**Kick-off: camera crane with remote head**

Our rental customers shoot drama and commercials in studios and on dry locations. They want a light camera crane that carries only the camera, on a wheeled, steered dolly, with a two-axis remote head under its tip. One grip swings the arm. The camera operator works the head by cable from our existing 24 V desk, which is not part of this job.

**What it must do**
- Carry a 25 kg camera, including lens and matte box.
- Reach at least 5 m, level, from the crane's pan axis to the head's pan axis.
- Take the lens from 0.25 m or less to at least 5 m above the floor.
- Pan the arm at least 150° either way.
- Keep the head upright by itself as the arm rises and falls.
- Pan the camera without limit, tilt it from straight up to straight down, and turn it at 180°/s.
- Run the head's motors on no more than 300 W steady.

**Where it must fit**
- Nothing may swing further than 2.5 m behind the pan axis.
- The dolly, with the arm off, rolls through a 1.2 m door.
- Taken apart, no piece of the arm is longer than 2 m. Crews must also be able to build a shorter arm.
- Ready to shoot with the heaviest camera, it weighs under 500 kg.

**What it must mate with**
- Mitchell mount: flat plate, keyed 73 mm hole, ring nut.
- Camera: two 3/8-16 screws. Video: 75 ohm BNC.
- Our levelling legs and track bogies, which pin into 20 mm eyes on the dolly.

The head hangs over people, so it needs a second attachment to the crane.

We expect to build 20 a year. This is a professional tool in the middle of the market: cost matters, but not ahead of stiffness and safety. Processes and suppliers are open.

**Design reasoning**

**1. What the limits mean as loads**

I allow 12 kg for the head and 10 kg for the nose. With a 25 kg camera, 47 kg hangs at the tip. The worst cases are:
- that load on the full arm;
- a camera taken off while the arm is still weighted;
- the arm at its steepest, where levelling forces peak.

**2. Balance the arm by weight, not by motor**

A balanced arm needs only a hand and some friction. A tilt motor would have to hold 25 × 9.81 × 5.4 = 1.3 kN m whenever the balance is wrong, and would need power and a safe stop. So only the head is powered.

**3. Arm length, tail length and floor**

The tilt axle stands at 1,700 mm. Three 1,350 mm sections reach only 4.93 m and lift the lens to 4.8 m, so both targets fail. A fourth section of 950 mm puts the nose pivot at 5,395 mm and the head axis at 5,879 mm.

The bucket pivot sits 1,695 mm behind the axle, so each kilogram at the nose costs 5,395 / 1,695 = 3.2 kg of weights. The 2.5 m limit would allow a pivot at 1,950 mm and save weight. At 56° up, though, that bucket's feet would be 23 mm below the floor; mine clear it by 189 mm.

**4. Rigging instead of a heavier tube**

The arm is an 80 × 85 × 4 mm box in 6061-T6. As a bare cantilever it would sag 460 × 5,320³ / (3 × 69,000 × 1.31 million) = about 250 mm under the tip load. A much deeper tube would cure that, but its mass needs counterweight too.

I use a mast and four stays. The two stay planes lean outward by 27°, so they also brace the arm sideways. At 2.6 kN in each front stay, the front stays' stretch alone lowers the tip by about 12 mm; the whole sag is to be worked out. A 30 × 2 mm stay rod and its connector take up 1,340 mm. Leaving out one long section shortens the stay by 1,341 mm, so builds with one or two left out use the same rods. Turnbuckles take up the rest. The two struts between the front stays and the arm fit only the full length, and stay off a short arm.

**5. Keeping the head upright**

Gyros or a powered nose could do this, but they stop with the supply. Parallel rods 205 mm above the arm's pivots level the nose and the bucket mechanically.

The bucket's rod is the harder worked. A full bucket, 180 kg at 246 mm plus its own mass, gives about 470 N m. At 56° the lever shrinks to 205 × cos 56° = 115 mm, so the rod pulls 4.1 kN. Its 12 mm pins are therefore hardened 420 stainless, and its jaw and eye run on PTFE-lined bushes.

**6. Pivots, drag and stops**

- **Pan:** a C45 post carries two preloaded taper roller bearings. A split collar with a phenolic liner gives drag or lock.
- **Tilt:** a 35 mm axle carries two sealed ball bearings, with a spacer between the inner rings. Phenolic pads drag on stainless discs.
- **Level lock:** two 16 mm plungers at 130 mm radius hold a missing or added camera: 1,320 / 0.13 / 2 = 5.1 kN each.
- **End stops:** rubber buffers end the travel at 56° up and 10° down.

**7. A dolly that is narrow but hard to tip**

Four 400 mm pneumatic wheels stand on an 840 mm square. The heaviest build tips at 411 × 9.81 × 0.42 = 1.7 kN m, of which the levelled ends already take 470 − 223 = 247 N m. A wider track would help, but it uses up the door, so lugs on all four sides take levelling legs or bogies. On these alone, the feet must stand 420 × √2 = 594 mm out to match the wheels; I have yet to ask their reach.

The frame's centre drops to 190 mm. The column's foot then stands at 285 mm instead of on the deck at 612 mm. The column bolts together in two parts with one bolt pattern.

**8. Head drives that hold without a brake**

Tilt is the easier axis to size. A camera 20 mm out of balance needs 25 × 9.81 × 0.02 = 4.9 N m. Speeding up about 0.6 kg m² at 6.3 rad/s² adds 3.8 N m, which makes 8.7 N m.

Each axis has a 150 W motor, a 22:88 spur pair and a 50:1 duplex worm set, 200:1 in all. At an estimated 42 % efficiency that gives 0.177 × 200 × 0.42 = 14.9 N m rated and 24 N m peak; the worm set is rated at 35 N m. On pan the rated torque speeds up 14.9 / 6.3 = 2.4 kg m²; the heaviest camera and its frame are still to be summed.

A planetary gearbox wastes less but needs a brake. The 4.5° worm holds at a friction of 0.1, because tan 4.5° is 0.08; holding under vibration is to be tested. Shims slide the worm to take out backlash. The output shaft is hollow for the cables.

**9. Processes for twenty a year**

No moulds or castings pay at this volume.
- **Frame and arm tubes:** sawn, drilled and TIG welded. Bearing seats and joint holes are cut after welding.
- **Plates:** mostly laser-cut. Column and bucket shells are folded 5052-H32, which bends without cracking.
- **Housings, arm flanges and head cases:** milled 6061-T6.
- **Pins, spacers and rod ends:** turned.
- **Spur gears:** hobbed and hardened 42CrMo4.
- **Forks:** welded S235, for tough thin legs beside the tyre.
- **Bought:** wheels, bearings, motors with absolute encoders, worm sets, slip ring, turnbuckles, plungers, buffers, plugs.

**10. Cables from floor to camera**

Power, control and video enter a box on the dolly, hang in a free loop for pan and tilt, and run along the arm to a box on the nose. Each box has a 15 A breaker. About 9 m of 2 × 2.5 mm² drops 0.0172 × 18 / 2.5 × 12 A = 1.5 V. Three leads then pass through the slip ring. Power and control plugs are keyed differently.

**Assembly on location**
1. Bolt the column to the dolly, with pan bearing, cheeks and pivot section left on it; put both tilt locks in.
2. Add the rear section and the empty bucket.
3. Add front sections over a stand, then the nose.
4. Join the levelling rods; add the mast, then pin the stays and tension them evenly.
5. Hang the head, hook in its safety wire, level the mount.
6. Mount the camera, run the cables, then load the weights for that camera.
7. Pull the locks, trim with the sliding weight until the arm floats, then remove the stand.

To change cameras, put the locks in and the stand under the nose, then take weights out before the camera. Taking the camera off first would tip the crane backward. The bucket's 470 N m, less the nose's 47 × 9.81 × 0.484 = 223 N m, and the missing camera's 25 × 9.81 × 5.88 = 1,442 N m make 1.7 kN m, and 386 × 9.81 × 0.42 = 1.6 kN m tips it. So a second stand must come with the crane, and goes under the bucket at every change before weights or camera are touched. It sets to 1.6 m, where the bucket's feet hang when the arm is level, and is rated for 200 kg; even alone it would carry only 1.7 / 1.94 = 0.9 kN. A crew that forgets both the order and this stand can still tip the crane. Unloading 177 × 9.81 × 1.94 = 3.4 kN m without the nose stand tips it forward. Bucket doors and camera need an interlock with both stands.

**Service**
- The head's three leads unplug at the nose box.
- Lids open the worm and board chambers; a plug in the side cover admits a grease gun to the spur gears.

**Check against the brief**
- **25 kg camera:** tight, and open until the head is weighed with the catch ring and camera wire asked for below. It needs about 177 kg of weights, and 180 kg fit. The standard set is 131 kg, for a 10 kg camera, so a heavy one needs extra plates. The camera shelf's height is fixed, so the balance of a tall camera is to be tested.
- **Reach 5 m:** met, 5.88 m.
- **Lens 0.25 to 5 m:** met at the top, 5.5 m where the up buffer touches; missed at the bottom, as the down buffer touches at 8.7°, with the lens at 0.31 m. Squeezing it by 5 mm gives 0.19 m; a thinner, harder one is needed. At the bottom the screws under a level camera clear the floor by 61 mm, so there is no room to tilt it far there.
- **Arm pan 150°:** met, 180° either way. The cable sets this and there is no hard stop, so the grip must watch it until a trailing stop is designed.
- **Head upright:** met by equal levers; play at the lens to be tested.
- **Camera movement:** endless pan, met. A full turn of tilt is met for a camera that stays within about 340 mm of the tilt axis; a longer one would meet the leads under the pan drive when it looks straight up, and needs longer frame bars; the buyer must say how long cameras get. Speed is set for 180°/s; to be tested under load.
- **300 W steady:** met once firmware holds the average to 2 × 6 A × 24 V = 288 W. Both axes at their 9.6 A limit exceed the breaker's 15 A; short bursts to be tested.
- **2.5 m behind:** met, 2.24 m over the handles.
- **1.2 m door:** met, 1.05 m over the lugs with wheels straight.
- **2 m pieces:** met; the longest is the bucket's rod at 1.72 m.
- **Shorter arm:** met at 4.53 or 3.18 m, without the struts.
- **500 kg:** met by estimate, 350 kg with a 10 kg camera and about 411 kg with 25 kg.
- **Mitchell, camera, video, legs and bogies:** met: 73 mm keyed hole and ring nut, two 3/8-16 screws, 20 mm eyes. The video lead ends at the camera in a 75 ohm BNC plug.
- **Second attachment:** partly missed. A wire with a 5 kN terminal backs up the levelling mount, but not the pan shaft or the camera screws below it. The pan case needs a catch ring that turns on a wider rim of the Mitchell base, and the camera a wire through the tilt drive's hollow shaft to a swivel on the head frame; led outside, it would hang slack or foul the matte box. Both are to be worked out; above 3 / 3.2 = 0.9 kg together, they need a bigger bucket.
- **Twenty a year:** suited to general machine shops.
- **Middle-market cost:** not costed; to be quoted before release.

One more trade-off: the push bar must come off for shots above 45°, where the rear arm would reach it. It could crush a hand there, so a second tilt stop must keep the arm clear, and give way only while the bar sits in a holder on the cheek, as no link from the dolly could follow the pan. The stop's angle and the holder are to be worked out.

**The head can still fall, a hand be crushed and the crane tip**

The model that follows has no catch ring, camera wire, second tilt stop or holder for the push bar, and no stands or interlock. Without them a head or camera can fall, a hand can be crushed and the crane can tip, so they hold up its release.

design.py (build123d, millimetres) builds the pieces and their assembly, and ends with product, the parts list, where each made piece names the folder of its shop programs. Its other words: bodies: what moves as one, the first standing still; joins: how the copies of a body hold; joints: a tree, each at 0 in the pose drawn; stops: copies that meet at the end of a range; loops: pins that close a linkage; couples: gears, screws, belts and cables; rolls: how it runs on the floor; cables: drawn only; order: each copy with the way it comes from, and how far; show: about six seconds of the product at work; along: threaded on before the wire is fixed; bends: pressed aside as the other moves; yearly: how many are made in a year; spec: the ratings, loads, sizes and flows of such a product; drives: what moves each axis; tools: tool points with their payload. Part 1 of 4:

FILE: design.py
"""Modular counterweighted camera crane on a steered dolly, with an underslung two-axis remote head."""

import math
from contextlib import contextmanager

from build123d import *


# Dolly
CORNER = 420  # the kingpins stand on a square of twice this
TYRE_D, TYRE_W, RIM_D, HUB_W = 400, 104, 210, 80
BLOCK_W, BLOCK_H, BLOCK_Z = 90, 115, 500
BEAM_W, BEAM_H, BEAM_Z, BOX_WALL, BOX_R = 80, 100, 512, 4, 6
FLOOR_Z = 190  # underside of the dropped centre
KINGPIN_D, KINGPIN_FLATS, STUB_D, STUB_H, STUB_PIN = 25, 21, 30, 60, 35
KINGPIN_BEARING, KINGPIN_ROOM = (25, 52, 15), 44  # 6205
WHEEL_BEARING = (20, 47, 14)  # 6204
RING_T, STEER_T = 2, 20
STEER_ARM, STEER_TOE, STEER_LOCK, STEER_STOP_R = 150, 20, 32, 36  # toed-in arms correct the steering, and reach past the brake knobs
LOCK_LUG_T, LOCK_HOLE = 12, 8.5
LINK_T, SHOULDER_L, SHOULDER_THREAD, THRUST_T = 10, 12, 16, 1.5  # tie rods and support links, on ISO 7379 screws with DIN 988 washers
CROWN_Z, CROWN_T, CROWN_L, FORK_W, LEG_T = 433, 12, 84, 160, 8
BRAKE_LEAN, BRAKE_LUG_L, BRAKE_LUG_W, SHOE_D, SHOE_H, BRAKE_STUD = 20, 66, 50, 60, 30, 40
POINT_D, POINT_L, POINT_HOLE, POINT_NECK, POINT_GROOVE = 9.8, 15, 10, 8, 6.5  # the stud's thrust point, on which the shoe swivels
AXLE_FLATS, AXLE_FLAT_H = 24, 5.5
CAP_D, CAP_T, CAP_Z = 90, 14, 52
GRAB_L, GRAB_OUT, GRAB_D, GRAB_R = 380, 50, 16, 24
STEM_D, STEM_WALL, STEM_L, TEE_D, TEE_L, TEE_Z = 35, 2.4, 280, 22, 200, 262
LUG_Z = 295
INLET_X, INLET_Z, INLET_L, INLET_W, INLET_T, INLET_CLIP_X = -20, 520, 300, 100, 5, 195
CLIP_D, CLIP_WALL, CLIP_FOOT, CLIP_REACH = 14, 1.5, 2, 16  # cable clips

# Column
PLATE_W, PLATE_T, PLATE_BOLTS = 290, 15, 240
SHELL_T, SHELL_R = 3, 5
BASE_FLATS, BASE_H = 244, 260
TAPER_FLATS, TOP_FLATS, TAPER_H = 248, 120, 680
TOP_D, POST_BOLTS_R, POST_PILOT = 140, 46, 40

# Pan bearing
PAN_BEARING, PAN_ROOM = (50, 80, 20), 72  # 32010
POST_FLANGE_D, POST_FLANGE_T, DRUM_D, SEAL_D, SEAL_W = 130, 11, 70, 58, 8
HOUSING_Z, HOUSING_H, HOUSING_ROUND_H, HOUSING_L, YOKE_W, SEAT_DEPTH = 40, 110, 40, 100, 120, 30
COLLAR_D, COLLAR_T, COLLAR_SLIT, COLLAR_SCREW_X, COLLAR_EAR, COLLAR_FIXINGS = 120, 20, 4, 67, 18, [(-47, -13), (-47, 13)]
COLLAR_DOWELS, LINER_D, LINER_PLAY = [(-42, -27), (-42, 27)], 76, 0.2

# Tilt axle
AXLE_Z, AXLE_D, AXLE_SPACER_D = 1700, 35, 43
TILT, TILT_UP, TILT_DOWN = 3.3, 56, 10
TILT_BEARING, TILT_ROOM = (35, 62, 14), 54  # 6007
CHEEK_W, CHEEK_T, CHEEK_BOLTS_X, CHEEK_BOLTS_Z, LEAD_IN = 100, 20, 32, (57, 93), 0.8
HUB_L, HUB_WIDE, HUB_H = 150, 92, 100
DISC_D, DISC_T, DRAG_R, DISC_SCREWS, PAD_D, PAD_SEAT = 170, 8, 70, (76, 56), 26, 8
DOWEL_D, DOWEL_L, DISC_DOWEL_X, CHEEK_DOWEL_X, CHEEK_DOWEL_Z = 12, 30, 58, 36, 75
LOCK_R, LOCK_D, LOCK_EYE, LOCK_THREAD, LOCK_STROKE = 130, 16, 16.2, 24, 16

# Tilt stops, between the cheeks
UP_BUFFER, DOWN_BUFFER = (60, 40, 8), (50, 20, 5)  # diameter, height, and squeeze at the end of the tilt
BUFFER_R, BUFFER_STUD = 240, 15
STOP_W, STOP_T, STOP_TOP, STOP_SCREWS_Y, STOP_SINK_D, STOP_SCREW_SINK = 80, 30, -193, 26, 18, 10
STRIKER_X, STRIKER_R, STRIKER_T, STRIKER_W, STRIKER_SCREWS = 30, 220, 20, 40, (-11, 11)

# Arm
TUBE_W, TUBE_H = 80, 85
PIVOT_HALF, LONG, SHORT, REAR = 300, 1350, 950, 1300
FLANGE_T, FLANGE_W, FLANGE_TOP, FLANGE_LIP, SPIGOT_T = 15, 92, 46, 57, 5
EAR_Y, EAR_Z, EAR_R, DOWEL_Y, DOWEL_Z = 55, -12, 11, 28, -49
BUSH_AT, BUSH_D, BUSH_L = 665, 24, 92
END_T, TONGUE_L, TONGUE_W, PIVOT_D, PIVOT_BUSH_D, BUSH_RIM, PIVOT_SHIM = 20, 75, 42, 20, 26, 1.6, 0.3
PIVOT_BUSH_BORE = PIVOT_D + 0.03  # closes to the pin's size when the bush is pressed in
LEVER_H, LEVER_T, LEVER_GAP, LEVER_BACK = 205, 10, 46, 55
STATIONS = [PIVOT_HALF + k * LONG for k in range(4)] + [PIVOT_HALF + 3 * LONG + SHORT]
NOSE_X = STATIONS[-1] + END_T + TONGUE_L
TAIL_X = PIVOT_HALF + REAR + END_T + TONGUE_L
END_FACE = LEVER_BACK + 2 * END_T  # from a pivot to the nose beam or the bucket

# Mast and rigging: on each side they lie in one plane that leans outward; S is measured up that plane
LEAN = 27
ANCHOR_D, ANCHOR_L, ANCHOR_Z, ANCHOR_BACK, ANCHOR_DROP, ANCHOR_HOLE = 32, 20, 24, 60, 5.5, 12.2
MAST_W, MAST_BAR_W, MAST_WALL, MAST_R, MAST_BUSH_D = 30, 25, 3, 4, 16
MAST_S, MAST_FOOT_X, MAST_FOOT_S, MAST_RAKE, MAST_TAIL, MAST_BAR_S = 508, 255, 42, 20, 24, 166
RAIL_PIN_X, RAIL_TONGUE_X, SADDLE_W, CROSSBAR_W, CROSSBAR_DROP = 127, 112, 40, 25, 4
EYE_T, EYE_HOLE, EYE_FREE, PIN_D, PIN_BACK, PLUG_L, COLLAR_L, ROD_WALL = 12, 12, 21, 8, 22, 40, 20, 2
ROD_GAP, PLUG_PLAY = 1, 0.5  # room for a sawn length and a drawn bore: the pins alone set a rod's length
STAY_D, STAY_L, STAY_EYE, STAY_SCREW_L = 30, 1320, 50, 220
LEVEL_D, LEVEL_L, LEVEL_EYE, LEVEL_JAW, LEVEL_SCREW_L = 25, 1330, 160, 60, 260
JAW_D, JAW_W, JAW_SLOT, JAW_END, SPACER_PLAY = 32, 26, 12.3, 14, 0.3
ROD_BUSH_D, ROD_BUSH_L = 14, 6  # ISO 3547 bushes in the levelling rods' eyes and jaw
TIES_AT, CABLE_Z = (700, 2280, 3250, 4430, 5150), 51  # the first two take the pull of the hanging loop
TRIM_D, TRIM_L, TRIM_AT = 50, 250, 1105
STRUT_RING_T, STRUT_RING_FOOT = 20, 34

# Bucket
BUCKET_L, BUCKET_W, BUCKET_FLOOR, BUCKET_TOP, BUCKET_T, BUCKET_R, BUCKET_WALL_T, BUCKET_WALL_W = 300, 285, -70, 335, 8, 12, 10, 230
STILE, DOOR_T, DOOR_STILES_X, DOOR_PLAY, DOOR_STOP_Z, DOOR_SWING, LATCH_HOLE = 20, 3, (10, 280), 0.8, 230, 188.1, 12  # a door opens until it meets the backstay's screw
GRIP_D, GRIP_WALL, GRIP_OUT, GRIP_Y, GRIP_Z, GRIP_R = 25, 2.5, 135, 122, (-35, 300), 65
RIB_Y, RIB_T, RIB_H, RIB_TIP, RIB_L, RIB_TOP = 73, 12, 32, 8, 270, 230
FEET = [(x, y) for x in (45, 260) for y in (-105, 105)]
WEIGHT_L, WEIGHT_W, WEIGHT_X, WEIGHT_T, FINE_T, WEIGHTS, FINE_WEIGHTS = 256, 250, 151, 30, 5, 9, 2

# Nose and Mitchell mount; heights are taken from the nose pivot
NOSE_L, NOSE_W, NOSE_H, NOSE_TIP_H = 300, 60, 84, 29
NOSE_SCREW = (274, 17)
NOSE_POCKETS = [(55, 55), (150, 42), (245, 25)]  # place and depth
HEAD_X, MOUNT_Z, MOUNT_T, MOUNT_HOLE, STUD_R = 484, -38, 25, 76, 80
STUD_L, STUD_THREAD, STUD_HOLE, KNOB_H, LOCK_WHEEL_H = 135, 18, 15, 28, 20
BALL_WASHER, BALL_R, BALL_SEAT_D, BALL_SEAT_ANGLE = (13, 24, 4.6), 17, 19.5, 120  # DIN 6319 C, and its cone in knob and lock wheel
EYE_AT, WIRE_AT, CASTLE_LOCK = (54, 300), (22, 0), 90  # the ends of the head's safety wire, and the castle nut's locking screw
MITCHELL_D, MITCHELL_T, MITCHELL_Z, MITCHELL_HOLE, MITCHELL_KEY, KEY_R, KEY_DEPTH = 185, 30, -114, 73, 12.7, 45, 8  # Mitchell mount
MITCHELL_THREAD, MITCHELL_PITCH, BASE_T, CASTLE_H = 70, 2, 9, 18
BOX_L, BOX_W, BOX_H, BOX_LID_T, BOX_AT, BOX_SOCKET_Y, BOX_SOCKET_Z = 175, 90, 58, 3, 190, 12, 30
BOX_SCREWS = (BOX_L - 12, BOX_W - 12)
BOX_FLOOR, BREAKER_Z, VIDEO_Z, TERMINAL_SCREWS, BOX_FIXINGS = 8, 42, 47, [(20, -26), (20, 26)], (-55, 55)
SOCKET_D, PLUG_END, STRAP_AT = 16, 46, 155

# Remote head. A drive module's output shaft is its Z axis; its case runs along +X
HEAD_PAN = 36
HEAD_UP, HEAD_DOWN = 90, 270  # a full turn of the lens, which never passes under the hub, where it would wind up the video lead
CASE_BACK, CASE_END, CASE_W, CASE_TOP, CASE_JOINT, CASE_NOSE_R, CASE_WALL = 20, 165, 130, 31, -30, 39, 10
LID_T, LID_PILOT_H, COVER_T, HUB_CAP_T, HUB_CAP_R, GROMMET_D = 4, 4, 4, 6, 31, 24
LID_END = 100  # beyond it the board has a cover of its own
LID_SCREWS, BOARD_COVER_SCREWS = ([(x, y) for x in row for y in (-60, 60)] for row in ((-12, 94), (106, 159)))
COVER_SCREWS, COVER_PLUG_X = (8, 108), 57
OUTPUT_BEARING, WORM_BEARING, TAIL_BEARING = (25, 47, 12), (10, 22, 12), (8, 16, 5)  # 6005, a pair of 71900, 688
OUTPUT_SEAL, OUTPUT_ROOM, CHAMBER_D, WORM_ROOM, WORM_ROOM_END = (30, 40, 4), 41, 72, 20, -17
FRONT_SEAT, BACK_SEAT = 14, -9  # inner faces of the output bearings
ROOM_X, ROOM_STEP_X, ROOM_FLOOR, WELL_DEPTH, GEAR_ROOM_R, LEAD_CLIP = 66, 101, 16, 10, 28, (56, CLIP_REACH)
OUTPUT_FACE, OUTPUT_D, OUTPUT_PILOT, OUTPUT_BORE, OUTPUT_BOLTS_R = 42, 62, 30, 16, 22
WORM_X, WORM_D, WORM_L, WHEEL_TEETH, WHEEL_D, WHEEL_W = 40, 18.5, 28, 50, 64, 14
WORM_SHIM, OUTPUT_SHIM, RETAINER_NIP = 1, 0.5, 0.1
SPUR_MODULE, PINION_TEETH, GEAR_TEETH, PINION_W, GEAR_W, SPUR_BACKLASH = 0.6, 22, 88, 8, 6, 0.05
WORM_JOURNALS, PINION_BORE, PINION_HUB, SHAFT_FLAT, GEAR_BORE, GEAR_KEY_Y = (8.005, 10), 6.01, (11.5, 7), 2.5, 10.02, 55
WHEEL_KEY, GEAR_KEY = (6, 14.2), (3, 6.4)  # DIN 6885 keyways: width, and reach from the axis
TAB_W, TAB_T, TAB_SLOT_R = 5, 1, 10  # DIN 70952 tab washer
BULKHEAD, GEAR_Y, TAIL_Y = (40, 50), 54.5, -62
MOTOR_D, MOTOR_L, MOTOR_PILOT, MOTOR_SCREWS = 40, 71, 17, [(0, -14), (0, 14), (14, 0)]
ENCODER_D, ENCODER_L = 36, 24
RETAINER_T, RETAINER_PITCH, RETAINER_BORE = 3, 24, 18
BOARD_X, BOARD_L, BOARD_W, BOARD_R, BOARD_T, BOARD_HOLES, BOARD_SPACER = 129, 104, 52, 5, 1.6, (94, 38), 5
BOARD_PLUGS = {"supply": (36.5, 19), "motor": (18, -19), "link": (-30, 19), "encoder": (-31, -19)}
BRIDGE_CHIP, HEAT_PAD = (18, -2), (24, 18, 5.5)
SLIP_RING_D, SLIP_RING_L, SLIP_RING_EARS, SLIP_RING_FLANGE, BASE_FLOOR = 32, 60, (-20, 20), 3, 2
LEAD_TUBE_D, LEAD_TUBE_WALL, LEAD_TUBE_L, LEAD_TUBE_Z, ROTOR_STUB = 15, 0.5, 88, -2, 10
SOCKET_Z = -13
BAR_X, BAR_SCREWS, BAR_W, BAR_T, BAR_HOLE, BAR_PITCH, BAR_HOLES = 135, 24, 40, 6, 26, 32, 7
TILT_DROP, BRIDGE_TOP = 409, 171  # below the pan module's middle
BRIDGE_H, BRIDGE_T, BRIDGE_R, BRIDGE_END = 68, 4, 5, 22
BRIDGE_SCREWS = 6.5 * BAR_PITCH
BRACKET_T, BRACKET_W, BRACKET_WINDOW_X, CAMERA_X, CAMERA_SCREW_Y = 15, 120, -60, -15, 20
CAMERA_SCREW_L, CAMERA_SOCKET = 17, 7  # ISO 1222: the screws stand 5 above the shelf
SHELF_DROP, SHELF_T, SHELF_SCREWS, SHELF_SLOTS = 100, 12, (-45, 0, 45), [CAMERA_X + k * 26 for k in (-1, 0, 1)]

PRESS = 0.03  # by which the seat of a bearing or dowel is smaller than what it holds
PITCH = {3: 0.5, 4: 0.7, 5: 0.8, 6: 1, 8: 1.25, 10: 1.5, 12: 1.75, 16: 2}
CLEAR = {3: 3.4, 4: 4.5, 5: 5.5, 6: 6.6, 8: 9, 10: 11, 12: 13.5, 16: 17.5}
X, Y, Z = Vector(1, 0, 0), Vector(0, 1, 0), Vector(0, 0, 1)
LOW, HIGH = (Align.CENTER, Align.CENTER, Align.MIN), (Align.CENTER, Align.CENTER, Align.MAX)
CUT = Mode.SUBTRACT


def sin(degrees):
    return math.sin(math.radians(degrees))


def cos(degrees):
    return math.cos(math.radians(degrees))


def tan(degrees):
    return math.tan(math.radians(degrees))


def polar(radius, degrees):
    return radius * cos(degrees), radius * sin(degrees)


def corners(length, width):
    return [(i * length / 2, j * width / 2) for i in (-1, 1) for j in (-1, 1)]


# Sizes that follow from those above
BEAM_L = 2 * CORNER - BLOCK_W
STEER_Z = BLOCK_Z - RING_T - STEER_T
TIE_L = 2 * (CORNER - STEER_ARM * sin(STEER_TOE))
CROWN_UP = CROWN_Z + CROWN_T / 2 - TYRE_D / 2
BRAKE_AT = CROWN_UP * sin(BRAKE_LEAN) - CROWN_L / 2 * cos(BRAKE_LEAN)  # the screw points at the wheel's axle
BRAKE_TRAVEL = BRAKE_STUD - POINT_L - CROWN_T  # 3 to the tread, then 10 into it
LOCK_REACH = STEER_ARM * cos(STEER_TOE) - BEAM_W / 2
COLUMN_Z = FLOOR_Z + BEAM_W + PLATE_T
TAPER_Z = COLUMN_Z + 2 * PLATE_T + BASE_H
POST_Z = TAPER_Z + 2 * PLATE_T + TAPER_H
CHEEK_DROP = AXLE_Z - POST_Z - HOUSING_Z
PLANE_Y = TUBE_W / 2 + (ANCHOR_L + EYE_T / 2) * cos(LEAN)
PLANE_Z = ANCHOR_Z - (ANCHOR_L + EYE_T / 2) * sin(LEAN)
ANCHOR_BAR_Z = ANCHOR_Z - ANCHOR_L * sin(LEAN) + ANCHOR_DROP
ANCHOR_HALF = TUBE_W / 2 + ANCHOR_L * cos(LEAN) + ANCHOR_DROP * tan(LEAN)
STAY_SPAN = (STATIONS[-1] - ANCHOR_BACK - RAIL_PIN_X, PIVOT_HALF + REAR - ANCHOR_BACK - RAIL_PIN_X)
STAY_SLOPE = [math.degrees(math.atan2(MAST_S, span)) for span in STAY_SPAN]
STAY_END_L = math.hypot(STAY_SPAN[0], MAST_S) - STAY_SCREW_L - 4 * COLLAR_L - 3 * STAY_L - STAY_EYE
BACKSTAY_L = math.hypot(STAY_SPAN[1], MAST_S) - STAY_SCREW_L - COLLAR_L - STAY_EYE
STRUT_L = (STATIONS[-1] - STATIONS[2]) * sin(STAY_SLOPE[0])
LEVEL_END_L = NOSE_X - LEVEL_EYE - 3 * LEVEL_L - 4 * COLLAR_L - LEVEL_SCREW_L
BUCKET_ROD_L = TAIL_X - LEVEL_JAW - LEVEL_EYE
MAST_LEG_L = (MAST_S - MAST_W / 2 - MAST_FOOT_S) / cos(MAST_RAKE)
MAST_BAR_L = 2 * (MAST_FOOT_X - (MAST_BAR_S - MAST_FOOT_S) * tan(MAST_RAKE)) - MAST_W / cos(MAST_RAKE)
SADDLE_Z = TUBE_H / 2 + SADDLE_W / 2
CROSSBAR_Z = PLANE_Z + MAST_S * cos(LEAN) + MAST_W / 2 * sin(LEAN)
STILE_L = BUCKET_TOP - BUCKET_FLOOR - 2 * BUCKET_T - DOOR_PLAY
DOOR_Z = BUCKET_FLOOR + BUCKET_T + STILE_L / 2
STILE_Y = BUCKET_W / 2 - STILE / 2 - 2
NOSE_SLOPE = math.degrees(math.atan2(NOSE_H - NOSE_TIP_H, NOSE_L))
BUFFER_SEAT = TUBE_H / 2 + UP_BUFFER[1] - UP_BUFFER[2]  # from the arm's centre line at full tilt
BALL_CENTRE = BALL_WASHER[2] - math.sqrt(BALL_R**2 - BALL_WASHER[0] ** 2 / 4)
BALL_LIFT = BALL_CENTRE + BALL_R / sin(BALL_SEAT_ANGLE / 2) - BALL_SEAT_D / 2 / tan(BALL_SEAT_ANGLE / 2)  # of a nut's face off the plate
WORM_SEAT = BULKHEAD[1] + RETAINER_NIP - WORM_BEARING[2] - 2 * WORM_SHIM
MOTOR_X = WORM_X + SPUR_MODULE * (PINION_TEETH + GEAR_TEETH) / 2
RATIO = WHEEL_TEETH * GEAR_TEETH / PINION_TEETH
RETAINER_SCREWS = corners(RETAINER_PITCH, RETAINER_PITCH)
BAR_Y = CASE_W / 2 + COVER_T


def seat_of(bearing):
    """Diameter and depth of a bearing's seat."""
    return bearing[1] - PRESS, bearing[2]


def mast_span(z):
    """Width between the mast frames' inner faces at a height above the arm's centre line."""
    return 2 * (PLANE_Y + (z - PLANE_Z) * tan(LEAN) - MAST_W / 2 / cos(LEAN))


# ---------------------------------------------------------------- features


def half_section(*points):
    """A turned piece's outline from (diameter, z) or (diameter, z, chamfer) corners."""
    spots, outline = [Vector(p[0] / 2, p[1]) for p in points], []
    for k, (point, spot) in enumerate(zip(points, spots)):
        if len(point) > 2:
            outline += [spot + (other - spot).normalized() * point[2] for other in (spots[k - 1], spots[(k + 1) % len(spots)])]
        else:
            outline.append(spot)
    with BuildSketch(Plane.XZ) as sketch:
        with BuildLine():
            Polyline(*outline, close=True)
        make_face()
    return sketch.sketch


def ring_section(bore, outside, start, end, edge=0.3):
    return half_section((bore, start, edge), (outside, start, edge), (outside, end, edge), (bore, end, edge))


def belt(*circles):
    """The outline stretched round (x, y, radius) circles, listed anticlockwise."""
    leave, reach = [], []
    for (x0, y0, r0), (x1, y1, r1) in zip(circles, circles[1:] + circles[:1]):
        normal = math.degrees(math.atan2(y1 - y0, x1 - x0) - math.acos((r0 - r1) / math.hypot(x1 - x0, y1 - y0)))
        leave.append((Vector(x0, y0) + polar(r0, normal), normal))
        reach.append(Vector(x1, y1) + polar(r1, normal))
    with BuildSketch(mode=Mode.PRIVATE) as sketch:
        with BuildLine():
            for k, (x, y, radius) in enumerate(circles):
                Line(leave[k][0], reach[k])
                if radius:
                    CenterArc((x, y), radius, leave[k - 1][1], (leave[k][1] - leave[k - 1][1]) % 360)
        make_face()
    return sketch.sketch


def hole(at, along, d, depth, blind=False, start=0):
    """A drilled hole from a point; a blind one ends in the drill's point."""
    with Locations(Plane(Vector(at) + along * start, z_dir=along)):
        Cylinder(d / 2, depth - start, align=LOW, mode=CUT)
    if blind:
        with Locations(Plane(Vector(at) + along * depth, z_dir=along)):
            Cone(d / 2, 0, d / 2 / tan(59), align=LOW, mode=CUT)


def tapped(at, along, size, depth):
    """A blind thread, drilled three pitches deeper."""
    hole(at, along, size, depth)
    hole(at, along, round(size - PITCH[size], 2), depth + 3 * PITCH[size], blind=True)


def countersunk(at, along, size, depth):
    """Seat and clearance hole of an ISO 10642 screw."""
    hole(at, along, CLEAR[size], depth)
    with Locations(Plane(at, z_dir=along)):
        Cone(1.12 * size, 0, 1.12 * size, align=LOW, mode=CUT)


def mitre(at, outward):
    """Saws off all that lies beyond a plane."""
    split(bisect_by=Plane(at, z_dir=outward), keep=Keep.BOTTOM)


def box_section(width, height, wall=BOX_WALL, radius=BOX_R):
    with BuildSketch(Plane.YZ) as sketch:
        RectangleRounded(width, height, radius)
        RectangleRounded(width - 2 * wall, height - 2 * wall, radius - wall, mode=CUT)
    return sketch.sketch


def double_d(play):
    """Hole for the kingpin's flats."""
    with BuildSketch(mode=Mode.PRIVATE) as sketch:
        Circle((KINGPIN_D + play) / 2)
        Rectangle(KINGPIN_FLATS + play, 2 * KINGPIN_D, mode=Mode.INTERSECT)
    return sketch.sketch


def curved_slot(radius, start, end, width):
    with BuildSketch(mode=Mode.PRIVATE) as sketch:
        with BuildLine():
            CenterArc((0, 0), radius + width / 2, start, end - start)
            CenterArc((0, 0), radius - width / 2, start, end - start)
            CenterArc(polar(radius, end), width / 2, end, 180)
            CenterArc(polar(radius, start), width / 2, start + 180, 180)
        make_face()
    return sketch.sketch


def teeth(module, count, backlash):
    """Outline of a 20 degree involute wheel, with a tooth on +X."""
    pitch, pressure = module * count / 2, math.radians(20)
    base, tip, root = pitch * math.cos(pressure), pitch + module, pitch - 1.25 * module
    involute = lambda angle: math.tan(angle) - angle
    half = lambda r: math.degrees(math.pi / 2 / count - backlash / 2 / pitch + involute(pressure) - involute(math.acos(min(base / r, 1))))
    radii = [root + (tip - root) * k / 4 for k in range(5)]
    with BuildSketch(mode=Mode.PRIVATE) as sketch:
        with BuildLine():
            for k in range(count):
                turn = 360 * k / count
                Spline(*[polar(r, turn - half(r)) for r in radii])
                CenterArc((0, 0), tip, turn - half(tip), 2 * half(tip))
                Spline(*[polar(r, turn + half(r)) for r in radii])
                CenterArc((0, 0), root, turn + half(root), 360 / count - 2 * half(root))
        make_face()
    return sketch.sketch


def sleeve(bore, outside, length):
    with BuildPart() as part:
        revolve(ring_section(bore, outside, 0, length), Axis.Z)
    return part.part


def pin(d, length, thread):
    """A pivot pin with a retaining screw in each end."""
    with BuildPart() as part:
        revolve(half_section((0, -length / 2), (d, -length / 2, 0.6), (d, length / 2, 0.6), (0, length / 2)), Axis.Z)
        for side in (-1, 1):
            tapped(Z * side * length / 2, -Z * side, thread, 2.5 * thread)
    return part.part


def retaining_washer(d, thickness, screw):
    with BuildPart() as part:
        revolve(half_section((0, 0), (d, 0, 0.3), (d, thickness, 1), (0, thickness)), Axis.Z)
        countersunk(Z * thickness, -Z, screw, thickness)
    return part.part


def bow(span, out, radius, d, wall=0):
    """A U-shaped handle that stands on z = 0."""
    with BuildPart() as part:
        with BuildLine():
            FilletPolyline((-span / 2, 0, 0), (-span / 2, 0, out), (span / 2, 0, out), (span / 2, 0, 0), radius=radius)
        with BuildSketch():
            with Locations((-span / 2, 0)):
                Circle(d / 2)
                if wall:
                    Circle(d / 2 - wall, mode=CUT)
        sweep()
    return part.part


# ---------------------------------------------------------------- dolly


def frame_tube(length, height, vent=True):
    with BuildPart() as part:
        extrude(box_section(BEAM_W, height), length)
        if vent:
            hole((60, 0, -height / 2), Z, 6, BOX_WALL)  # weld vent
    return part.part


def make_deck_beam():
    return frame_tube(BEAM_L, BEAM_H)


def make_drop_post():
    return frame_tube(BEAM_Z - FLOOR_Z, BEAM_W, vent=False)


def make_long_floor_beam():
    return frame_tube(2 * CORNER - BEAM_W, BEAM_W)


def make_short_floor_beam():
    return frame_tube(CORNER - BEAM_W, BEAM_W)


def make_corner_block():
    seat, width = seat_of(KINGPIN_BEARING)
    with BuildPart() as part:
        with BuildSketch():
            RectangleRounded(BLOCK_W, BLOCK_W, 3)
        extrude(amount=BLOCK_H)
        revolve(half_section((0, 0), (seat + 1, 0), (seat, 0.5), (seat, width), (KINGPIN_ROOM, width), (KINGPIN_ROOM, BLOCK_H - width), (seat, BLOCK_H - width),
                             (seat, BLOCK_H - 0.5), (seat + 1, BLOCK_H), (0, BLOCK_H)), Axis.Z, mode=CUT)
        hole((STEER_STOP_R, 0, 0), Z, 8 - PRESS, 18, blind=True)
        tapped((BLOCK_W / 2, 0, CAP_Z), -X, 8, 13)
    return part.part


def make_corner_cap():
    with BuildPart() as part:
        revolve(half_section((0, 0), (CAP_D, 0, 0.5), (CAP_D, 7), (CAP_D - 30, CAP_T), (0, CAP_T)), Axis.Z)
        countersunk(Z * CAP_T, -Z, 8, CAP_T)
    return part.part


def make_grab_handle():
    return bow(GRAB_L, GRAB_OUT, GRAB_R, GRAB_D)


def make_outrigger_lug():
    """Takes a levelling leg or a track bogie."""
    with BuildPart() as part:
        with BuildSketch():
            add(belt((0, -30, 0), (42, 0, 24), (0, 30, 0)))
            with Locations((42, 0)):
                Circle(10, mode=CUT)
        extrude(amount=20)
    return part.part


def make_lug_gusset():
    with BuildPart() as part:
        with BuildSketch():
            Polygon((0, 0), (28, 0), (28, 30), (8, 55), (0, 55), align=None)
        extrude(amount=20)
    return part.part


def make_inlet_plate():
    """Shelf for the inlet box, whose middle is x = 0, and for the clip that holds the leads."""
    with BuildPart() as part:
        with BuildSketch():
            with Locations((-BOX_L / 2, 0)):
                Rectangle(INLET_L, INLET_W, align=(Align.MIN, Align.CENTER))
            fillet(vertices().group_by(Axis.Y)[0], 10)
        extrude(amount=-INLET_T)
        for x in BOX_FIXINGS:
            hole((x, 0, 0), -Z, CLEAR[4], INLET_T)
        hole((INLET_CLIP_X, -CLIP_REACH, 0), -Z, 4, INLET_T)
    return part.part


def make_kingpin():
    end, top, seat = CROWN_Z - BLOCK_Z + 3, BLOCK_H + STUB_H, KINGPIN_D - 0.01
    with BuildPart() as part:
        revolve(half_section((0, end - 24), (20, end - 24, 1.2), (20, end - 3), (17.6, end - 3), (17.6, end), (seat, end, 0.8), (seat, BLOCK_H),
                             (STUB_D, BLOCK_H, 0.3), (STUB_D, top, 2), (0, top)), Axis.Z)
        with Locations(*[(side * (KINGPIN_FLATS / 2 + 5), 0, -1) for side in (-1, 1)]):
            Box(10, 30, -end, align=HIGH, mode=CUT)
        hole((0, -STUB_D / 2, BLOCK_H + STUB_PIN), Y, PIN_D, STUB_D)
    return part.part


def make_kingpin_spacer():
    return sleeve(KINGPIN_D + 0.2, 30, BLOCK_H - 2 * KINGPIN_BEARING[2])


def make_kingpin_ring():
    with BuildPart() as part:
        with BuildSketch():
            Circle(16.5)
            Circle(KINGPIN_D / 2 + 0.15, mode=CUT)
        extrude(amount=RING_T)
    return part.part


def make_steering_arm():
    tip = polar(STEER_ARM, 180 - STEER_TOE)
    with BuildPart() as part:
        with BuildSketch():
            add(belt((0, 0, 52), (*tip, 16)))
            add(double_d(0.2), mode=CUT)
            add(curved_slot(STEER_STOP_R, -STEER_LOCK, STEER_LOCK, 8.2), mode=CUT)
        extrude(amount=STEER_T / 2, both=True)
        hole((*tip, STEER_T / 2), -Z, 10, STEER_T)
    return part.part


def make_tie_rod():
    with BuildPart() as part:
        with BuildSketch():
            SlotCenterToCenter(TIE_L, 28)
        extrude(amount=LINK_T)
        for side in (-1, 1):
            hole((side * TIE_L / 2, 0, LINK_T), -Z, EYE_HOLE, LINK_T)
        hole((0, 0, LINK_T), -Z, LOCK_HOLE, LINK_T)
    return part.part


def make_lock_lug():
    """A pin through it and the tie rod holds that end's wheels straight."""
    with BuildPart() as part:
        with BuildSketch():
            add(belt((0, 0, 14), (LOCK_REACH, -30, 0), (LOCK_REACH, 30, 0)))
        extrude(amount=LOCK_LUG_T)
        hole((0, 0, LOCK_LUG_T), -Z, LOCK_HOLE, LOCK_LUG_T)
    return part.part


def make_fork_collar():
    top = STEER_Z - CROWN_Z - CROWN_T
    with BuildPart() as part:
        revolve(half_section((25.2, 0, 0.5), (80, 0, 0.5), (80, 13, 3), (38, 13), (38, top, 0.5), (25.2, top, 0.5)), Axis.Z)
    return part.part


def make_fork_crown():
    with BuildPart() as part:
        with BuildSketch():
            RectangleRounded(CROWN_L, FORK_W, 2)
            add(double_d(0.2), mode=CUT)
        extrude(amount=CROWN_T)
    return part.part


def make_fork_leg():
    top = CROWN_Z - TYRE_D / 2
    with BuildPart() as part:
        with BuildSketch():
            add(belt((0, 0, 28), (CROWN_L / 2 - 2, top, 0), (2 - CROWN_L / 2, top, 0)))
            Circle(WHEEL_BEARING[0] / 2 + 0.1, mode=CUT)
        extrude(amount=LEG_T / 2, both=True)
    return part.part


def make_brake_lug():
    with BuildPart() as part:
        with BuildSketch(Plane.YZ.offset(-10)):
            Rectangle(BRAKE_LUG_W, CROWN_T)
        extrude(amount=BRAKE_LUG_L + 10)
        mitre((0, 0, 0), Vector(-cos(BRAKE_LEAN), 0, -sin(BRAKE_LEAN)))
        hole((BRAKE_AT, 0, CROWN_T / 2), -Z, 12, CROWN_T)
    return part.part


def make_brake_shoe():
    """Swivels on the stud's point, so that it stands still on the tread; a set screw in the point's groove lifts it."""
    with BuildPart() as part:
        revolve(half_section((0, -SHOE_H), (SHOE_D, -SHOE_H, 5), (SHOE_D, 0, 2), (0, 0)), Axis.Z)
        hole((0, 0, 0), -Z, POINT_HOLE, POINT_L, blind=True)
        hole((SHOE_D / 2, 0, -POINT_GROOVE), -X, 6, SHOE_D / 2)
    return part.part


def make_wheel_axle():
    d, end = WHEEL_BEARING[0] - 0.02, 2 - FORK_W
    with BuildPart() as part:
        revolve(half_section((0, end - 27), (16, end - 27, 1.5), (16, end - 4), (13, end - 4), (13, end), (d, end, 0.8), (d, 0), (30, 0, 0.3), (30, 7, 1.5), (0, 7)), Axis.Z)
        with Locations(*[(side * (AXLE_FLATS / 2 + 5), 0, 7) for side in (-1, 1)]):
            Box(10, 30, AXLE_FLAT_H, align=HIGH, mode=CUT)  # spanner flats
    return part.part


def make_wheel_spacer():
    return sleeve(WHEEL_BEARING[0] + 0.2, 28, (FORK_W - HUB_W) / 2 - LEG_T)


def make_hub_spacer():
    return sleeve(WHEEL_BEARING[0] + 0.2, 28, HUB_W - 2 * WHEEL_BEARING[2])


def make_handle_stem():
    with BuildPart() as part:
        with BuildSketch():
            Circle(STEM_D / 2)
            Circle(STEM_D / 2 - STEM_WALL, mode=CUT)
        extrude(amount=STEM_L)
        hole((0, -STEM_D / 2, STUB_PIN - 2), Y, PIN_D, STEM_D)
        hole((0, -STEM_D / 2, TEE_Z), Y, TEE_D + 0.1, STEM_D)
    return part.part


def make_handle_bar():
    with BuildPart() as part:
        with BuildSketch():
            Circle(TEE_D / 2)
            Circle(TEE_D / 2 - ROD_WALL, mode=CUT)
        extrude(amount=TEE_L / 2, both=True)
    return part.part


# ---------------------------------------------------------------- column and pivot


def make_column_flange():
    with BuildPart() as part:
        with BuildSketch():
            RectangleRounded(PLATE_W, PLATE_W, 20)
            Circle(80, mode=CUT)
            with Locations(*corners(PLATE_BOLTS, PLATE_BOLTS)):
                Circle(CLEAR[16] / 2, mode=CUT)
        extrude(amount=PLATE_T)
    return part.part


def hexagon(lower, upper, height, radius):
    with BuildPart() as part:
        for z, flats in ((0, lower), (height, upper)):
            with BuildSketch(Plane.XY.offset(z)):
                RegularPolygon(flats / 2, 6, major_radius=False, rotation=30)
        loft(ruled=True)
        fillet(edges().filter_by(lambda edge: edge.length > 0.9 * height), radius)
    return part.part


def column_half(lower, upper, height):
    """Half of a six-sided shell, folded three times."""
    walls = 2 * SHELL_T * math.hypot(1, (lower - upper) / 2 / height)
    outside, inside = hexagon(lower, upper, height, SHELL_R + SHELL_T), hexagon(lower - walls, upper - walls, height, SHELL_R)
    with BuildPart() as part:
        add(outside)
        add(inside, mode=CUT)
        mitre((0, 0, 0), -Y)
    return part.part


def make_base_shell():
    return column_half(BASE_FLATS, BASE_FLATS, BASE_H)


def make_taper_shell():
    return column_half(TAPER_FLATS, TOP_FLATS, TAPER_H)


def make_column_top():
    with BuildPart() as part:
        revolve(ring_section(POST_PILOT, TOP_D + 8, 0, PLATE_T, 0.8), Axis.Z)
        for k in range(6):
            hole((*polar(POST_BOLTS_R, 30 + 60 * k), PLATE_T), -Z, 8, PLATE_T)
    return part.part


def make_column_lug():
    """Eye for a tie-down strap; its back lies along an edge of the column."""
    with BuildPart() as part:
        with BuildSketch():
            add(belt((0, 0, 0), (0, -70, 0), (24, -56, 14), (6, 0, 0)))
        extrude(amount=4, both=True)
        hole((22, -54, 4), -Z, 12, 8)
    return part.part


def make_pan_post():
    shoulder, top, d = HOUSING_Z + SEAT_DEPTH - PAN_BEARING[2], HOUSING_Z + HOUSING_H - 11, PAN_BEARING[0] - 0.01
    with BuildPart() as part:
        revolve(half_section((0, -5), (POST_PILOT - 0.05, -5, 0.8), (POST_PILOT - 0.05, 0), (POST_FLANGE_D, 0, 0.5), (POST_FLANGE_D, POST_FLANGE_T, 1.5),
                             (DRUM_D, POST_FLANGE_T), (DRUM_D, HOUSING_Z, 0.8), (SEAL_D, HOUSING_Z), (SEAL_D, shoulder, 0.8), (d, shoulder), (d, top, 1), (0, top)), Axis.Z)
        tapped(Z * top, -Z, 12, 24)
        for k in range(6):
            hole((*polar(POST_BOLTS_R, 30 + 60 * k), POST_FLANGE_T), -Z, CLEAR[8], POST_FLANGE_T)
    return part.part


def make_pan_housing():
    seat, _ = seat_of(PAN_BEARING)
    with BuildPart() as part:
        with BuildSketch():
            Circle(YOKE_W / 2 - 0.5)
        extrude(amount=HOUSING_ROUND_H)
        with BuildSketch(Plane.XY.offset(HOUSING_ROUND_H)):
            RectangleRounded(YOKE_W, YOKE_W, (YOKE_W - HOUSING_L) / 2)
        extrude(amount=HOUSING_H - HOUSING_ROUND_H)
        revolve(half_section((0, 0), (seat + 1.6, 0), (seat, 0.8), (seat, SEAT_DEPTH), (PAN_ROOM, SEAT_DEPTH), (PAN_ROOM, HOUSING_H - SEAT_DEPTH), (seat, HOUSING_H - SEAT_DEPTH),
                             (seat, HOUSING_H - 0.8), (seat + 1.6, HOUSING_H), (0, HOUSING_H)), Axis.Z, mode=CUT)
        for x, side in corners(2 * CHEEK_BOLTS_X, 2):
            for z in CHEEK_BOLTS_Z:
                tapped((x, side * YOKE_W / 2, z), -Y * side, 10, 18)
        for x, side in corners(2 * CHEEK_DOWEL_X, 2):
            hole((x, side * YOKE_W / 2, CHEEK_DOWEL_Z), -Y * side, DOWEL_D - PRESS, DOWEL_L / 2 + 2, blind=True)
        for y in (-STOP_SCREWS_Y, STOP_SCREWS_Y):
            for z in CHEEK_BOLTS_Z:
                tapped((-YOKE_W / 2, y, z), X, 10, 18)
        for x, y in COLLAR_FIXINGS:
            tapped((x, y, 0), Z, 6, 15)
        for x, y in COLLAR_DOWELS:
            hole((x, y, 0), Z, 8 - PRESS, 14, blind=True)
    return part.part


def make_pan_cap():
    with BuildPart() as part:
        revolve(ring_section(CLEAR[12], SEAL_D, 0, 10, 0.8), Axis.Z)
    return part.part


def pan_collar_blank():
    with BuildPart() as part:
        with BuildSketch():
            Circle(COLLAR_D / 2)
            with Locations((COLLAR_SCREW_X - 12, 0)):
                RectangleRounded(44, 2 * COLLAR_EAR, 3)
            fillet(vertices().filter_by(lambda v: abs(abs(v.Y) - COLLAR_EAR) < 0.01 and v.X < 60), 4.5)
            Circle(LINER_D / 2, mode=CUT)
        extrude(amount=COLLAR_T)
        for x, y in COLLAR_FIXINGS:
            hole((x, y, 0), Z, CLEAR[6], COLLAR_T)
            hole((x, y, 0), Z, 11, 7)
        for x, y in COLLAR_DOWELS:
            hole((x, y, 0), Z, 8, COLLAR_T)
    return part.part


def make_pan_collar():
    """Split collar: its lever sets the drag of the pan, or locks it."""
    with BuildPart() as part:
        add(pan_collar_blank())
        Box(COLLAR_D, COLLAR_SLIT, COLLAR_T, align=(Align.MIN, Align.CENTER, Align.MIN), mode=CUT)
        hole((COLLAR_SCREW_X, -COLLAR_EAR, COLLAR_T / 2), Y, CLEAR[8], COLLAR_EAR)
        hole((COLLAR_SCREW_X, COLLAR_EAR, COLLAR_T / 2), -Y, 8, COLLAR_EAR)
    return part.part


def pan_liner_blank():
    return sleeve(DRUM_D + LINER_PLAY, LINER_D - 0.1, COLLAR_T)


def make_pan_liner():
    """Friction lining, bonded in the collar; half a turn of the lever closes it on the drum."""
    with BuildPart() as part:
        add(pan_liner_blank())
        Box(LINER_D, COLLAR_SLIT, COLLAR_T, align=(Align.MIN, Align.CENTER, Align.MIN), mode=CUT)
    return part.part


def make_cheek():
    """Its inner face is z = 0, the tilt axle its origin."""
    foot = HOUSING_ROUND_H - CHEEK_DROP
    with BuildPart() as part:
        with BuildSketch():
            add(belt((CHEEK_W / 2 - 4, foot + 4, 4), (0, 40, CHEEK_W / 2), (4 - CHEEK_W / 2, foot + 4, 4)))
            add(belt((0, 40, CHEEK_W / 2), (0, LEVER_H, 30)))
        extrude(amount=CHEEK_T)
        for y, d in ((0, AXLE_D), (LEVER_H, EYE_HOLE)):
            hole((0, y, 0), Z, d, CHEEK_T)
            chamfer(edges(Select.LAST).filter_by(GeomType.CIRCLE), LEAD_IN)
        hole((0, -LOCK_R, 0), Z, LOCK_THREAD, CHEEK_T)
        hole((0, -DRAG_R, 0), Z, PAD_D, PAD_SEAT)
        hole((0, -DRAG_R, 0), Z, 10, CHEEK_T)
        for side in (-1, 1):
            for z in CHEEK_BOLTS_Z:
                hole((side * CHEEK_BOLTS_X, z - CHEEK_DROP, 0), Z, CLEAR[10], CHEEK_T)
            hole((side * CHEEK_DOWEL_X, CHEEK_DOWEL_Z - CHEEK_DROP, 0), Z, DOWEL_D, CHEEK_T)
    return part.part


def make_drag_pad():
    length = YOKE_W / 2 + PAD_SEAT - 1 - HUB_WIDE / 2 - DISC_T
    with BuildPart() as part:
        revolve(half_section((0, 0), (PAD_D - 0.15, 0, 0.5), (PAD_D - 0.15, length, 0.5), (0, length)), Axis.Z)
    return part.part


def make_drag_disc():
    """A pad rubs on its rim. Its tail takes the lock's pin when the arm is level, and carries the striker"""
    with BuildPart() as part:
        with BuildSketch():
            Circle(DISC_D / 2)
            add(belt((0, 0, 50), (0, -LOCK_R, 28), (STRIKER_X, -STRIKER_R, 26)))
            fillet(vertices().filter_by(lambda v: -DISC_D / 2 < v.Y < -DISC_D / 4), 20)
            Circle(28, mode=CUT)
            with Locations(*corners(*DISC_SCREWS)):
                Circle(CLEAR[6] / 2, mode=CUT)
            with Locations(*[(STRIKER_X, y - STRIKER_R) for y in STRIKER_SCREWS]):
                Circle(CLEAR[8] / 2, mode=CUT)
            with Locations((-DISC_DOWEL_X, 0), (DISC_DOWEL_X, 0)):
                Circle(DOWEL_D / 2, mode=CUT)
            with Locations((0, -LOCK_R)):
                Circle(LOCK_EYE / 2, mode=CUT)
        extrude(amount=DISC_T / 2, both=True)
    return part.part


def make_striker():
    """Ties the discs' tails, and carries the buffer that ends the tilt downward."""
    with BuildPart() as part:
        Box(STRIKER_T, STRIKER_W, HUB_WIDE)
        hole((-STRIKER_T / 2, 0, 0), X, 10, STRIKER_T)
        for side in (-1, 1):
            for y in STRIKER_SCREWS:
                tapped((0, y, side * HUB_WIDE / 2), -Z * side, 8, 15)
    return part.part


def buffer_seat():
    """Where the upper stop's buffer stands, from the tilt axle, and the way it points."""
    up = Vector(-sin(TILT_UP), cos(TILT_UP))
    return Vector(*polar(BUFFER_R, 180 + TILT_UP)) - up * BUFFER_SEAT, up


def stop_block_blank():
    """The tilt axle is its origin. Its back lies along the arm at full tilt, its front square to the arm at the lowest."""
    front = lambda y: ((STRIKER_X - STRIKER_T / 2 - DOWN_BUFFER[1] + DOWN_BUFFER[2] + y * sin(TILT_DOWN)) / cos(TILT_DOWN), y)
    back, foot, step = -YOKE_W / 2 - STOP_T, HOUSING_ROUND_H - CHEEK_DROP, front(HOUSING_H - CHEEK_DROP)
    with BuildPart() as part:
        with BuildSketch():
            Polygon(front(STOP_TOP), ((BUFFER_SEAT + STOP_TOP * cos(TILT_UP)) / sin(TILT_UP), STOP_TOP), (back, (back * sin(TILT_UP) - BUFFER_SEAT) / cos(TILT_UP)),
                    (back, foot), (step[0], foot), step, align=None)
        extrude(amount=STOP_W / 2, both=True)
    return part.part


def make_stop_block():
    """Stands on the pan housing's rear edge, and takes the blows of both stops."""
    seat, up = buffer_seat()
    with BuildPart() as part:
        add(stop_block_blank())
        with Locations((0, HOUSING_H - CHEEK_DROP)):
            Box(YOKE_W, HOUSING_H, STOP_W, align=(Align.CENTER, Align.MAX, Align.CENTER), mode=CUT)
        tapped(seat, -up, 10, BUFFER_STUD + 3)
        for y in CHEEK_BOLTS_Z:
            for z in (-STOP_SCREWS_Y, STOP_SCREWS_Y):
                hole((-YOKE_W / 2 - STOP_T, y - CHEEK_DROP, z), X, CLEAR[10], STOP_T)
                hole((-YOKE_W / 2 - STOP_T, y - CHEEK_DROP, z), X, STOP_SINK_D, STOP_SCREW_SINK)
    return part.part


def make_pivot_hub():
    seat, width = seat_of(TILT_BEARING)
    half = HUB_WIDE / 2
    with BuildPart() as part:
        with BuildSketch():
            RectangleRounded(HUB_L, HUB_H, 3)
        extrude(amount=half, both=True)
        revolve(half_section((0, -half), (seat + 1, -half), (seat, 0.5 - half), (seat, width - half), (TILT_ROOM, width - half), (TILT_ROOM, half - width), (seat, half - width),
                             (seat, half - 0.5), (seat + 1, half), (0, half)), Axis.Z, mode=CUT)
        for side in (-1, 1):
            for x, y in corners(*DISC_SCREWS):
                tapped((x, y, side * half), -Z * side, 6, 15)
            for x in (-DISC_DOWEL_X, DISC_DOWEL_X):
                hole((x, 0, side * half), -Z * side, DOWEL_D - PRESS, DOWEL_L - DISC_T + 2, blind=True)
    return part.part


def make_tilt_axle():
    return pin(AXLE_D - 0.02, YOKE_W + 2 * CHEEK_T - 0.2, 10)


def make_axle_spacer():
    return sleeve(AXLE_D + 0.2, AXLE_SPACER_D, (YOKE_W - HUB_WIDE) / 2)


def make_tilt_spacer():
    """Stands between the inner rings, so that the axle's screws don't clamp through the balls."""
    return sleeve(AXLE_D + 0.2, AXLE_SPACER_D, HUB_WIDE - 2 * TILT_BEARING[2])


def make_axle_washer():
    return retaining_washer(48, 7, 10)


def make_rod_pin():
    return pin(EYE_HOLE - 0.04, YOKE_W + 2 * CHEEK_T - 0.2, 6)


def make_rod_pin_spacer():
    return sleeve(EYE_HOLE + 0.1, 20, (YOKE_W - JAW_W) / 2 - SPACER_PLAY)


def make_pin_washer():
    return retaining_washer(30, 5, 6)


# ---------------------------------------------------------------- arm


def arm_tube(length, bush=False, anchor=True):
    with BuildPart() as part:
        extrude(box_section(TUBE_W, TUBE_H), length)
        if bush:
            hole((BUSH_AT - FLANGE_T, -TUBE_W / 2, 0), Y, BUSH_D + 0.1, TUBE_W)
        if anchor:
            hole((length + FLANGE_T - ANCHOR_BACK, -TUBE_W / 2, ANCHOR_BAR_Z), Y, ANCHOR_D + 0.1, TUBE_W)
    return part.part


def make_pivot_tube():
    return arm_tube(PIVOT_HALF - HUB_L / 2 - FLANGE_T, anchor=False)


def make_long_tube():
    return arm_tube(LONG - 2 * FLANGE_T, bush=True)


def make_short_tube():
    return arm_tube(SHORT - 2 * FLANGE_T)


def make_rear_tube():
    return arm_tube(REAR - 2 * FLANGE_T, bush=True)


def flange_outline():
    with BuildSketch() as sketch:
        with Locations((0, (FLANGE_TOP - FLANGE_LIP) / 2)):
            RectangleRounded(FLANGE_W, FLANGE_TOP + FLANGE_LIP, 6)
        with Locations((0, EAR_Z)):
            SlotCenterToCenter(2 * EAR_Y, 2 * EAR_R)
        fillet(vertices().filter_by(lambda v: abs(abs(v.X) - FLANGE_W / 2) < 0.01 and abs(abs(v.Y - EAR_Z) - EAR_R) < 0.01), 6.5)
    return sketch.sketch


def joint_holes(thickness):
    """Any two faces mate: each brings one draw screw and one locating pin."""
    hole((-EAR_Y, EAR_Z, 0), -Z, CLEAR[10], thickness)
    hole((EAR_Y, EAR_Z, 0), -Z, 10, thickness)
    hole((DOWEL_Y, DOWEL_Z, 0), -Z, 8 - PRESS, thickness)
    hole((-DOWEL_Y, DOWEL_Z, 0), -Z, 8.1, thickness)


def make_section_flange():
    with BuildPart() as part:
        extrude(flange_outline(), -FLANGE_T)
        with BuildSketch(Plane.XY.offset(-FLANGE_T)):
            RectangleRounded(TUBE_W - 2 * BOX_WALL - 0.4, TUBE_H - 2 * BOX_WALL - 0.4, 4)  # spigot
        extrude(amount=-SPIGOT_T)
        with BuildSketch():
            RectangleRounded(60, 65, 10)
        extrude(amount=-FLANGE_T - SPIGOT_T, mode=CUT)
        joint_holes(FLANGE_T)
    return part.part

def make_end_plate():
    with BuildPart() as part:
        extrude(flange_outline(), -END_T)
        joint_holes(END_T)
    return part.part


def make_cross_bush():
    return sleeve(EYE_HOLE, BUSH_D, BUSH_L)


def make_rod_anchor():
    """Runs through both walls of the arm, so that the pull of the stays doesn't bend them."""
    with BuildPart() as part:
        with BuildSketch(Plane.YZ):
            Circle(ANCHOR_D / 2)
        extrude(amount=ANCHOR_HALF + ANCHOR_D / 2, both=True)
        for side in (-1, 1):
            outward = Vector(side * cos(LEAN), 0, -sin(LEAN))
            mitre((side * ANCHOR_HALF, 0, 0), outward)
            tapped((side * (ANCHOR_HALF - ANCHOR_DROP * tan(LEAN)), 0, -ANCHOR_DROP), -outward, 12, 21)
    return part.part


def make_pivot_tongue():
    half = TONGUE_W / 2
    with BuildPart() as part:
        with BuildSketch():
            add(belt((0, 0, 24), (-TONGUE_L, 40, 0), (-TONGUE_L, -40, 0)))
        extrude(amount=half, both=True)
        revolve(half_section((0, -half), (PIVOT_BUSH_D + 1, -half), (PIVOT_BUSH_D, 0.5 - half), (PIVOT_BUSH_D, half - 0.5), (PIVOT_BUSH_D + 1, half), (0, half)), Axis.Z, mode=CUT)
    return part.part


def make_pivot_bush():
    d = PIVOT_BUSH_D + 0.04
    with BuildPart() as part:
        revolve(half_section((PIVOT_BUSH_BORE, -18, 0.3), (d, -18, 0.6), (d, 0), (36, 0), (36, BUSH_RIM, 0.3), (PIVOT_BUSH_BORE, BUSH_RIM, 0.5)), Axis.Z)
    return part.part


def make_lever():
    """Cranked outward, so that the arm's flange passes under it at full tilt."""
    with BuildPart() as part:
        with BuildSketch():
            Polygon((14, 0), (LEVER_BACK, 0), (LEVER_BACK, 140), (14, 140), align=None)
            add(belt((0, 0, 26), (34, -FLANGE_LIP + 4, 0), (LEVER_BACK, -FLANGE_LIP + 4, 0), (LEVER_BACK, 66, 0), (14, 66, 0)))
            add(belt((0, LEVER_H, 19), (14, 115, 0), (LEVER_BACK, 115, 0), (LEVER_BACK, 150, 0)))
            fillet(vertices().filter_by(lambda v: abs(v.X - 14) < 0.01 and v.Y < 120), 40)
        extrude(amount=LEVER_T / 2, both=True)
        hole((0, 0, LEVER_T / 2), -Z, PIVOT_D, LEVER_T)
        hole((0, LEVER_H, LEVER_T / 2), -Z, EYE_HOLE, LEVER_T)
    return part.part


def make_pivot_pin():
    return pin(PIVOT_D - 0.04, LEVER_GAP + 2 * LEVER_T - 0.2, 6)


def make_lever_pin():
    return pin(EYE_HOLE - 0.04, LEVER_GAP + 2 * LEVER_T - 0.2, 6)


def make_lever_spacer():
    return sleeve(EYE_HOLE + 0.1, 20, (LEVER_GAP - EYE_T) / 2 - SPACER_PLAY)


# ---------------------------------------------------------------- mast and rods


def mast_tie(width, height, z, screw_s, screw):
    """A bar between the leaning frames, mitred to them and tapped square to its ends."""
    half = mast_span(z) / 2
    rise = PLANE_Z + screw_s * cos(LEAN) + MAST_W / 2 * sin(LEAN) - z
    with BuildPart() as part:
        Box(2 * half + height, width, height)
        for side in (-1, 1):
            outward = Vector(side * cos(LEAN), 0, -sin(LEAN))
            mitre((side * half, 0, 0), outward)
            tapped((side * (half + rise * tan(LEAN)), 0, rise), -outward, screw, 2 * screw + 3)
    return part.part


def make_mast_saddle():
    return mast_tie(SADDLE_W, SADDLE_W, SADDLE_Z, MAST_FOOT_S, 10)


def make_mast_crossbar():
    return mast_tie(CROSSBAR_W, MAST_W, CROSSBAR_Z, MAST_S - CROSSBAR_DROP, 8)


def make_mast_leg():
    with BuildPart() as part:
        extrude(Pos(-MAST_TAIL, 0, 0) * box_section(MAST_W, MAST_W, MAST_WALL, MAST_R), MAST_LEG_L + 2 * MAST_TAIL)
        mitre((MAST_LEG_L, 0, 0), Vector(cos(MAST_RAKE), -sin(MAST_RAKE), 0))
        hole((0, 0, MAST_W / 2), -Z, MAST_BUSH_D + 0.1, MAST_W)
    return part.part


def make_mast_bush():
    """Keeps the foot's bolt from crushing the leg."""
    return sleeve(CLEAR[10], MAST_BUSH_D, MAST_W)


def make_mast_bar():
    with BuildPart() as part:
        extrude(box_section(MAST_BAR_W, MAST_BAR_W, MAST_WALL, MAST_R), MAST_BAR_L, both=True)
        for side in (-1, 1):
            mitre((side * MAST_BAR_L / 2, 0, 0), Vector(side * cos(MAST_RAKE), sin(MAST_RAKE), 0))
        hole((0, -MAST_BAR_W / 2, 0), Y, 4, MAST_WALL)  # weld vent
    return part.part


def make_mast_rail():
    with BuildPart() as part:
        with BuildSketch():
            SlotCenterToCenter(2 * RAIL_PIN_X, MAST_W)
        extrude(amount=MAST_W / 2, both=True)
        with Locations(*[(x, 0, z) for x, z in corners(2 * RAIL_TONGUE_X + 40, EYE_T + 20)]):
            Box(40, 40, 20, mode=CUT)
        for side in (-1, 1):
            hole((side * RAIL_PIN_X, 0, EYE_T / 2), -Z, PIN_D, EYE_T)
        hole((0, -CROSSBAR_DROP, MAST_W / 2), -Z, CLEAR[8], MAST_W)
    return part.part


def rod_tube(d, length):
    with BuildPart() as part:
        with BuildSketch():
            Circle(d / 2)
            Circle(d / 2 - ROD_WALL, mode=CUT)
        extrude(amount=length)
        for z in (PIN_BACK, length - PIN_BACK):
            hole((-d / 2, 0, z), X, PIN_D, d)
    return part.part


def make_stay_rod():
    return rod_tube(STAY_D, STAY_L)


def make_stay_end_rod():
    return rod_tube(STAY_D, STAY_END_L)


def make_backstay_rod():
    return rod_tube(STAY_D, BACKSTAY_L)


def make_level_rod():
    return rod_tube(LEVEL_D, LEVEL_L)


def make_level_end_rod():
    return rod_tube(LEVEL_D, LEVEL_END_L)


def make_bucket_rod():
    return rod_tube(LEVEL_D, BUCKET_ROD_L)


def plug(d):
    """Corners of the spigot that enters a rod, below z = 0."""
    spigot = d - 2 * ROD_WALL - PLUG_PLAY
    return [(0, -PLUG_L), (spigot, -PLUG_L, 1.5), (spigot, ROD_GAP), (d, ROD_GAP, 0.3)]


def rod_connector(d):
    with BuildPart() as part:
        revolve(half_section(*plug(d), *[(p[0], COLLAR_L - p[1], *p[2:]) for p in plug(d)[::-1]]), Axis.Z)
        for z in (-PIN_BACK, COLLAR_L + PIN_BACK):
            hole((-d / 2, 0, z), X, PIN_D, d)
    return part.part


def rod_nut(d):
    with BuildPart() as part:
        revolve(half_section(*plug(d), (d, COLLAR_L, 2), (0, COLLAR_L)), Axis.Z)
        tapped(Z * COLLAR_L, -Z, 12, 28)
        hole((-d / 2, 0, -PIN_BACK), X, PIN_D, d)
    return part.part
